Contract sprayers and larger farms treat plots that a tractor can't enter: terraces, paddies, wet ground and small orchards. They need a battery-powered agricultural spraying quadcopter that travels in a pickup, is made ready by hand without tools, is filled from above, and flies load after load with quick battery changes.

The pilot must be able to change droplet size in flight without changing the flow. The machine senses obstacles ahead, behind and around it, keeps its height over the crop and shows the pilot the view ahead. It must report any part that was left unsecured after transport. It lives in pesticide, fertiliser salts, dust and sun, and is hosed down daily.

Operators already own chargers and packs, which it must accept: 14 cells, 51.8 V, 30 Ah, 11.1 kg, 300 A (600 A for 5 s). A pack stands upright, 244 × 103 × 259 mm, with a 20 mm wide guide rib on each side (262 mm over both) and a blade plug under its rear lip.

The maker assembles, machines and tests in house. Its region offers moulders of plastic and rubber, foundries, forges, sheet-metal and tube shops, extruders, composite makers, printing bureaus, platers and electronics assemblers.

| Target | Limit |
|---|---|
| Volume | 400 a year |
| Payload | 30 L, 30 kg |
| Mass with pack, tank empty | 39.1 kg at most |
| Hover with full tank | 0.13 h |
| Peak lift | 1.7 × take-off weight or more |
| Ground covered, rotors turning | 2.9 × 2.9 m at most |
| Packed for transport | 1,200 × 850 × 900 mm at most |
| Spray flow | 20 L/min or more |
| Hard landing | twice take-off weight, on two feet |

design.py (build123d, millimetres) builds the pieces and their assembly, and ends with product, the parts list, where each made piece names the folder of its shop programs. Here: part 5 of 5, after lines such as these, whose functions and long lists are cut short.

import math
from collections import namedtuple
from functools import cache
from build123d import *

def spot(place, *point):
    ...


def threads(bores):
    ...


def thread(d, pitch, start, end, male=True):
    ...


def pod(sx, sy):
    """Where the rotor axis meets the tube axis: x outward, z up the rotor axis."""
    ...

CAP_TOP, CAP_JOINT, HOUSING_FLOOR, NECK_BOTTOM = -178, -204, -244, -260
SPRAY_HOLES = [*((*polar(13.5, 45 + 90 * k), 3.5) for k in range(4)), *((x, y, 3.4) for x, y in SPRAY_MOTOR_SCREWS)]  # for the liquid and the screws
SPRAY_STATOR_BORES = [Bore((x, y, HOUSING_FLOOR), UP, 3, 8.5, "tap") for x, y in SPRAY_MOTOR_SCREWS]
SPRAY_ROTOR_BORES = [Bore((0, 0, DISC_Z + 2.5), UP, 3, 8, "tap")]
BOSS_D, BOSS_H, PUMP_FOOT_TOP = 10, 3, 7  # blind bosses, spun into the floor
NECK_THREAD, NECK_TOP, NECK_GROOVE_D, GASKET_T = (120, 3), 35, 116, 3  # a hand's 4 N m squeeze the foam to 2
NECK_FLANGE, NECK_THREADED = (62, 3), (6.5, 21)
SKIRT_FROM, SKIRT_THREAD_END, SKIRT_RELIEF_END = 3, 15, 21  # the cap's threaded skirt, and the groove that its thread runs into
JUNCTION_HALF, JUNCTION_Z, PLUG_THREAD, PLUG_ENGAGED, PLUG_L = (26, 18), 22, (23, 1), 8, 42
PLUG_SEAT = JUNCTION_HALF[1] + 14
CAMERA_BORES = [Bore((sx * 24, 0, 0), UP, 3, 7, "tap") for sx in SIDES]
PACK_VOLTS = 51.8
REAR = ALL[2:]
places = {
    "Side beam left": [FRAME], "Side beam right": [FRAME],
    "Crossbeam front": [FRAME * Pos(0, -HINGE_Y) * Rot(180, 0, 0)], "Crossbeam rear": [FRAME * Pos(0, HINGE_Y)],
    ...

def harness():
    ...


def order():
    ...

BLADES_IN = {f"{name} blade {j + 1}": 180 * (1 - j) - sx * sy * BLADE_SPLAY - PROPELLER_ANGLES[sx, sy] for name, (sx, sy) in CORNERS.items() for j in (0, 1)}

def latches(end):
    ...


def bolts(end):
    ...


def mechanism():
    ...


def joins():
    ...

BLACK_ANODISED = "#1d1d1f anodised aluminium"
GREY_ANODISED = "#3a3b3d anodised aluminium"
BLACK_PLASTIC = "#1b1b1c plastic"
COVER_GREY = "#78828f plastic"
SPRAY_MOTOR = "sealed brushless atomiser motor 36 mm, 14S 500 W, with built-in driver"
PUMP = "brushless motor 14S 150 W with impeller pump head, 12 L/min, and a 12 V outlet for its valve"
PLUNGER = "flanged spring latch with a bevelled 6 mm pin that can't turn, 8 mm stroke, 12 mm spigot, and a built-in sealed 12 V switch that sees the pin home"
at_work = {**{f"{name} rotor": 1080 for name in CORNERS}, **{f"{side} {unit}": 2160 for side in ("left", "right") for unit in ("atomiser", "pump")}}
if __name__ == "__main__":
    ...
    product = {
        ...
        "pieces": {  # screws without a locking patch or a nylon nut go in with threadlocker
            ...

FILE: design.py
            "Wave washer": {"bought": "DIN137 M8"},
            "Blade bush": {"bought": "plain bronze bush 8 x 14 x 20", "finish": "brass", "material": "phosphor bronze", "grams": 17.9},
            "Blade CCW": {"bought": "folding propeller blade 40 x 12 inch CCW, carbon-filled nylon, with an eye 20 mm thick", "finish": "#141415 plastic", "material": "PA6-GF30", "grams": 185},
            "Blade CW": {"bought": "folding propeller blade 40 x 12 inch CW, carbon-filled nylon, with an eye 20 mm thick", "finish": "#141415 plastic", "material": "PA6-GF30", "grams": 185},
            "Atomiser hanger": {"folder": "atomiser_hanger", "material": "aluminium 6061-T6", "finish": BLACK_ANODISED},
            "Hose bush": {"bought": "rubber cable bush 15.5 x 18 x 12", "finish": "black rubber", "material": "rubber EPDM", "grams": 1},
            "Lead bush": {"bought": "rubber cable bush 14.5 x 17 x 2", "finish": "black rubber", "material": "rubber EPDM", "grams": 0.2},
            "Hanger screw": {"bought": "ISO4762 M3x10 A2"},
            "Atomiser stalk": {"folder": "atomiser_stalk", "material": "aluminium 6061-T6", "finish": BLACK_ANODISED},
            "Stalk bolt": {"bought": "ISO7380 M4x40 A2"},
            "Stalk nut": {"bought": "ISO10511 M4", "material": "stainless steel 304"},
            "Hose guide": {"folder": "hose_guide", "material": "aluminium 6063-T6", "finish": BLACK_ANODISED},
            "Atomiser cap": {"folder": "atomiser_cap", "material": "aluminium 6061-T6", "finish": BLACK_ANODISED},
            "Atomiser housing": {"folder": "atomiser_housing", "material": "aluminium 6061-T6", "finish": BLACK_ANODISED},
            "Atomiser cap screw": {"bought": "ISO4762 M2.5x12 A2"},
            "Atomiser seal": {"bought": "ORING 36x2"},
            "Atomiser hood": {"folder": "atomiser_hood", "material": "acetal (POM)", "finish": BLACK_PLASTIC},
            "Atomiser disc": {"folder": "atomiser_disc", "material": "acetal (POM)", "finish": BLACK_PLASTIC},
            "Atomiser motor": {"bought": SPRAY_MOTOR, "finish": "stainless steel", "material": "stainless steel 304", "grams": 120, "threads": threads(SPRAY_STATOR_BORES)},
            "Atomiser rotor": {"bought": SPRAY_MOTOR, "finish": "stainless steel", "material": "stainless steel 304", "grams": 60, "threads": threads(SPRAY_ROTOR_BORES)},
            "Atomiser motor screw": {"bought": "ISO4762 M3x25 A2"},
            "Disc screw": {"bought": "ISO7380 M3x8 A2 patch-locked"},
            "Inlet elbow": {"bought": "anti-drip push-in elbow M10 x 1 for 10 mm hose, with an FKM duckbill check valve of 10 mbar and sealant on its thread", "finish": BLACK_PLASTIC, "material": "PA6", "grams": 9, "threads": [thread(10, 1, (0, 0, 0), (0, 0, -5))]},
            "Tank": {"folder": "tank", "material": "HDPE", "finish": "#f1f1f3 plastic"},
            "Filler neck": {"folder": "filler_neck", "material": "HDPE", "finish": "#f1f1f3 plastic", "threads": [thread(*NECK_THREAD, (0, 0, NECK_THREADED[0]), (0, 0, NECK_THREADED[1]))]},
            "Strainer": {"bought": "filler strainer basket 100 mm, 50 mesh", "finish": "white plastic", "material": "PP", "grams": 30},
            "Cap gasket": {"bought": "closed-cell EPDM foam gasket 108 x 117 x 3", "finish": "black rubber", "material": "foam", "grams": 1},
            "Filler cap": {"folder": "filler_cap", "material": "PP", "finish": "#141415 plastic", "threads": [thread(*NECK_THREAD, (0, 0, SKIRT_FROM), (0, 0, SKIRT_THREAD_END), male=False)]},
            "Cap tether": {"folder": "cap_tether", "material": "rubber EPDM", "finish": "black rubber"},
            "Breather": {"bought": "snap-in breather valve 8 mm", "finish": "black rubber", "material": "silicone", "grams": 1},
            "Tank seat": {"folder": "tank_seat", "material": "acetal (POM)", "finish": BLACK_PLASTIC},
            "Seat screw": {"bought": "ISO4762 M4x20 A2"},
            "Tank buffer": {"bought": "conical rubber buffer 20 x 25, stud M6 x 10", "finish": "black rubber", "material": "rubber EPDM", "grams": 14, "threads": [thread(6, 1, (0, 0, 0), (0, 0, -10))]},
            "Buffer nut": {"bought": "ISO4035 M6", "material": "stainless steel 304"},
            "Tank socket": {"bought": "spin-weld blind socket for a 6 mm pin, with a bore of 11", "finish": "white plastic", "material": "HDPE", "grams": 3.5},
            "Tank sleeve": {"bought": "aluminium spacer 6.4 x 10 x 24", "finish": "aluminium", "material": "aluminium 6061-T6", "grams": 3},
            "Tank bolt": {"bought": "ISO7380 M6x50 A2 patch-locked"},
            "Floor boss": {"bought": "spin-weld boss with blind M4 insert", "finish": BLACK_PLASTIC, "material": "HDPE", "grams": 3, "threads": [thread(4, 0.7, (0, 0, BOSS_H), (0, 0, -7.5), male=False)]},
            "Pump screw": {"bought": "ISO4762 M4x12 A2"},
            "Pump": {"bought": PUMP, "finish": "#2b2c2e plastic", "material": "PA6-GF30", "grams": 330},
            "Impeller": {"bought": PUMP, "finish": "white plastic", "material": "PPS-GF40", "grams": 60},
            "Spray valve": {"bought": "normally closed solenoid valve 12 V 4 W, 6 mm seat, push-in ports for 10 mm hose", "finish": BLACK_PLASTIC, "material": "PA6-GF30", "grams": 95},
            "Flow meter": {"bought": "twin-channel magnetic flow meter 12 V, 2 x 12 L/min", "finish": BLACK_PLASTIC, "material": "PA6-GF30", "grams": 190},
            "Outlet filter": {"bought": "spin-weld tank outlet with an 80 mesh filter in a screw-off bowl, and two 12 mm push-in ports", "finish": BLACK_PLASTIC, "material": "HDPE", "grams": 70},
            "Level gauge": {"bought": "spin-weld level probe 5 V, 110 mm", "finish": BLACK_PLASTIC, "material": "HDPE", "grams": 20},

            "Junction box": {"bought": "potted junction box with a keyed twelve-pole socket M23 x 1, 8 A a pole, IP67", "finish": BLACK_PLASTIC, "material": "PA6-GF30", "grams": 75, "threads": [thread(*PLUG_THREAD, (0, PLUG_SEAT, JUNCTION_Z), (0, JUNCTION_HALF[1] + 2, JUNCTION_Z))]},
            "Tank plug": {"bought": "keyed twelve-pole plug M23 x 1, 8 A a pole, IP67, with a gland for three leads", "finish": BLACK_PLASTIC, "material": "PA6-GF30", "grams": 35, "threads": [thread(*PLUG_THREAD, (0, 0, -PLUG_ENGAGED), (0, 0, 0), male=False)]},
            "Hose elbow": {"bought": "push-in elbow for 10 mm hose", "finish": BLACK_PLASTIC, "material": "PA6", "grams": 8},
            "Battery": {"bought": "lithium-polymer pack 14S 30 Ah 51.8 V, 300 A and 600 A for 5 s, with protection, thermistor, switch and CAN", "finish": "#a3a8ad plastic", "material": "PC-ABS", "grams": 11100},
            "Battery socket": {"bought": "floating blade socket for the pack, 300 A and 600 A for 5 s, with data contacts", "finish": BLACK_PLASTIC, "material": "PA6-GF30", "grams": 210},
            "Battery socket screw": {"bought": "ISO4762 M4x12 A2"},
            "Battery socket nut": {"bought": "CLINCH M4"},
            "Battery rail": {"folder": "battery_rail", "material": "acetal (POM)", "finish": BLACK_PLASTIC},
            "Rail screw": {"bought": "ISO4762 M4x20 A2"},
            "Plunger body": {"bought": PLUNGER, "finish": "stainless steel", "material": "stainless steel 303", "grams": 32},
            "Plunger pin": {"bought": PLUNGER, "finish": BLACK_PLASTIC, "material": "stainless steel 303", "grams": 14},
            "Plunger screw": {"bought": "ISO4762 M4x16 A2"},
            "Front deck": {"folder": "front_deck", "material": "aluminium 5052-H32", "finish": BLACK_ANODISED},
            "Deck grommet": {"bought": "cable grommet 16 x 13", "finish": "black rubber", "material": "rubber EPDM", "grams": 1},
            "Rear deck": {"folder": "rear_deck", "material": "aluminium 5052-H32", "finish": BLACK_ANODISED},
            "Deck screw": {"bought": "ISO7380 M4x8 A2"},
            "Nose cover": {"folder": "nose_cover", "material": "ASA", "finish": COVER_GREY},
            "Nose tray": {"folder": "nose_tray", "material": "ASA", "finish": COVER_GREY},
            "Rear cover": {"folder": "rear_cover", "material": "ASA", "finish": COVER_GREY},
            "Rear tray": {"folder": "rear_tray", "material": "ASA", "finish": COVER_GREY},
            "Cover insert": {"bought": "INSERT M4x8"},
            "Cover screw": {"bought": "ISO7380 M4x10 A2"},
            "Nose tray screw": {"bought": "ISO7380 M4x16 A2"},
            "Radar bracket screw": {"bought": "ISO7380 M4x20 A2"},
            "Rear tray screw": {"bought": "ISO7380 M4x8 A2"},
            "Radar dome": {"bought": "all-round radar 12 V 5 W, M16 stud", "finish": COVER_GREY, "material": "ASA", "grams": 190, "threads": [thread(16, 2, (0, 0, 0), (0, 0, -14))]},
            "Dome nut": {"bought": "ISO4035 M16", "material": "stainless steel 304"},
            "Antenna": {"bought": "helical positioning antenna 5 V, M10 stud", "finish": COVER_GREY, "material": "ASA", "grams": 30, "threads": [thread(10, 1.5, (0, 0, 0), (0, 0, -11))]},
            "Antenna nut": {"bought": "ISO4035 M10", "material": "stainless steel 304"},
            "Front radar bracket": {"folder": "front_radar_bracket", "material": "aluminium 5052-H32", "finish": BLACK_ANODISED},
            "Rear radar bracket": {"folder": "rear_radar_bracket", "material": "aluminium 5052-H32", "finish": BLACK_ANODISED},
            "Radar": {"bought": "obstacle radar 24 GHz, 12 V 2 W, CAN", "finish": BLACK_PLASTIC, "material": "PC", "grams": 130},
            "Radar screw": {"bought": "ISO4762 M3x20 A2"},
            "Radar nut": {"bought": "CLINCH M3"},
            "Terrain radar": {"bought": "terrain-following radar 24 GHz, 12 V 1.5 W, CAN, on a wedge foot", "finish": BLACK_PLASTIC, "material": "PC", "grams": 70},
            "Camera": {"bought": "pilot's camera with two lamps 12 V 8 W, video outlet", "finish": "#141415 plastic", "material": "PC", "grams": 85, "threads": threads(CAMERA_BORES)},
            "Camera screw": {"bought": "ISO7380 M3x8 A2"},
            "Flight controller": {"bought": "flight controller 12 V 3 W with two supply inputs and eight pulse outputs", "finish": GREY_ANODISED, "material": "aluminium 6061-T6", "grams": 90},
            "Power module": {"bought": "power module 60 V to 12 V 5 A", "finish": GREY_ANODISED, "material": "aluminium 6061-T6", "grams": 50},
            "Positioning module": {"bought": "two-antenna satellite positioning module 12 V 2 W", "finish": GREY_ANODISED, "material": "aluminium 6061-T6", "grams": 50},
            "Radio receiver": {"bought": "radio and video link 12 V 3 W", "finish": BLACK_PLASTIC, "material": "ABS", "grams": 30},
            "Power board": {"folder": "power_board", "material": "FR4", "finish": "green"},
            "Signal board": {"folder": "signal_board", "material": "FR4", "finish": "green"},
            "Power hood": {"folder": "power_hood", "material": "PC", "finish": "clear"},
            "Signal hood": {"folder": "signal_hood", "material": "PC", "finish": "clear"},
            "Board post": {"bought": "nylon spacer 3.2 x 6 x 5", "finish": "white plastic", "material": "PA6", "grams": 0.2},
            "Power board screw": {"bought": "ISO7380 M3x25 A2"},
            "Standoff": {"bought": "STANDOFF M3x8"},
            "Signal board screw": {"bought": "ISO7380 M3x16 A2"},
            "Bus terminal": {"bought": "insulated side-entry power terminal with a sealing boot, 300 A and 600 A for 5 s", "finish": "black rubber", "material": "brass C360", "grams": 30},
            "Motor socket": {"bought": "sealed power socket 150 A for one male and one female round plug of 12 mm", "finish": "orange plastic", "material": "PA6", "grams": 14},
            "Power socket": {"bought": "keyed sealed four-pole round socket 14 mm, 60 V 15 A", "finish": "orange plastic", "material": "PA6", "grams": 4},
            "Signal socket": {"bought": "keyed sealed six-pole round socket 12 mm, 5 A a pole", "finish": BLACK_PLASTIC, "material": "PA6", "grams": 3},
            "Link socket": {"bought": "keyed sealed sixteen-pole socket, 2 A a pole", "finish": BLACK_PLASTIC, "material": "PA6", "grams": 5},
        },
        **mechanism(),
        "joins": joins(),
        "cables": harness(),
        "order": order(),
        "balances": True,
        "tools": [{"on": "Tank-1", "at": [0, -60, 560], "payload_kg": 30}],
        "carries": [{"on": ["Tank-1"], "newtons": 300}],
        "show": [{"move": at_work, "seconds": 3, "steady": True}, {"move": BLADES_IN | bolts(-1) | bolts(1), "seconds": 0.8}, {"move": latches(-1), "seconds": 1.3}, {"move": latches(1), "seconds": 1.3}],
        "spec": {"size": [None, None, 775], "grams": 28000 + 11100, "volts": PACK_VOLTS, "watts": 9300, "run_hours": 0.13,
                 "flows": [{"of": "water", "bar": 2, "in": list(spot(place, 4, 0, 9)), "out": list(spot(pod(*c), *SPRAY_HOLES[0][:2], NECK_BOTTOM + 1)), "bore": 2} for c, place in zip(REAR, places["Inlet elbow"])]},
    }
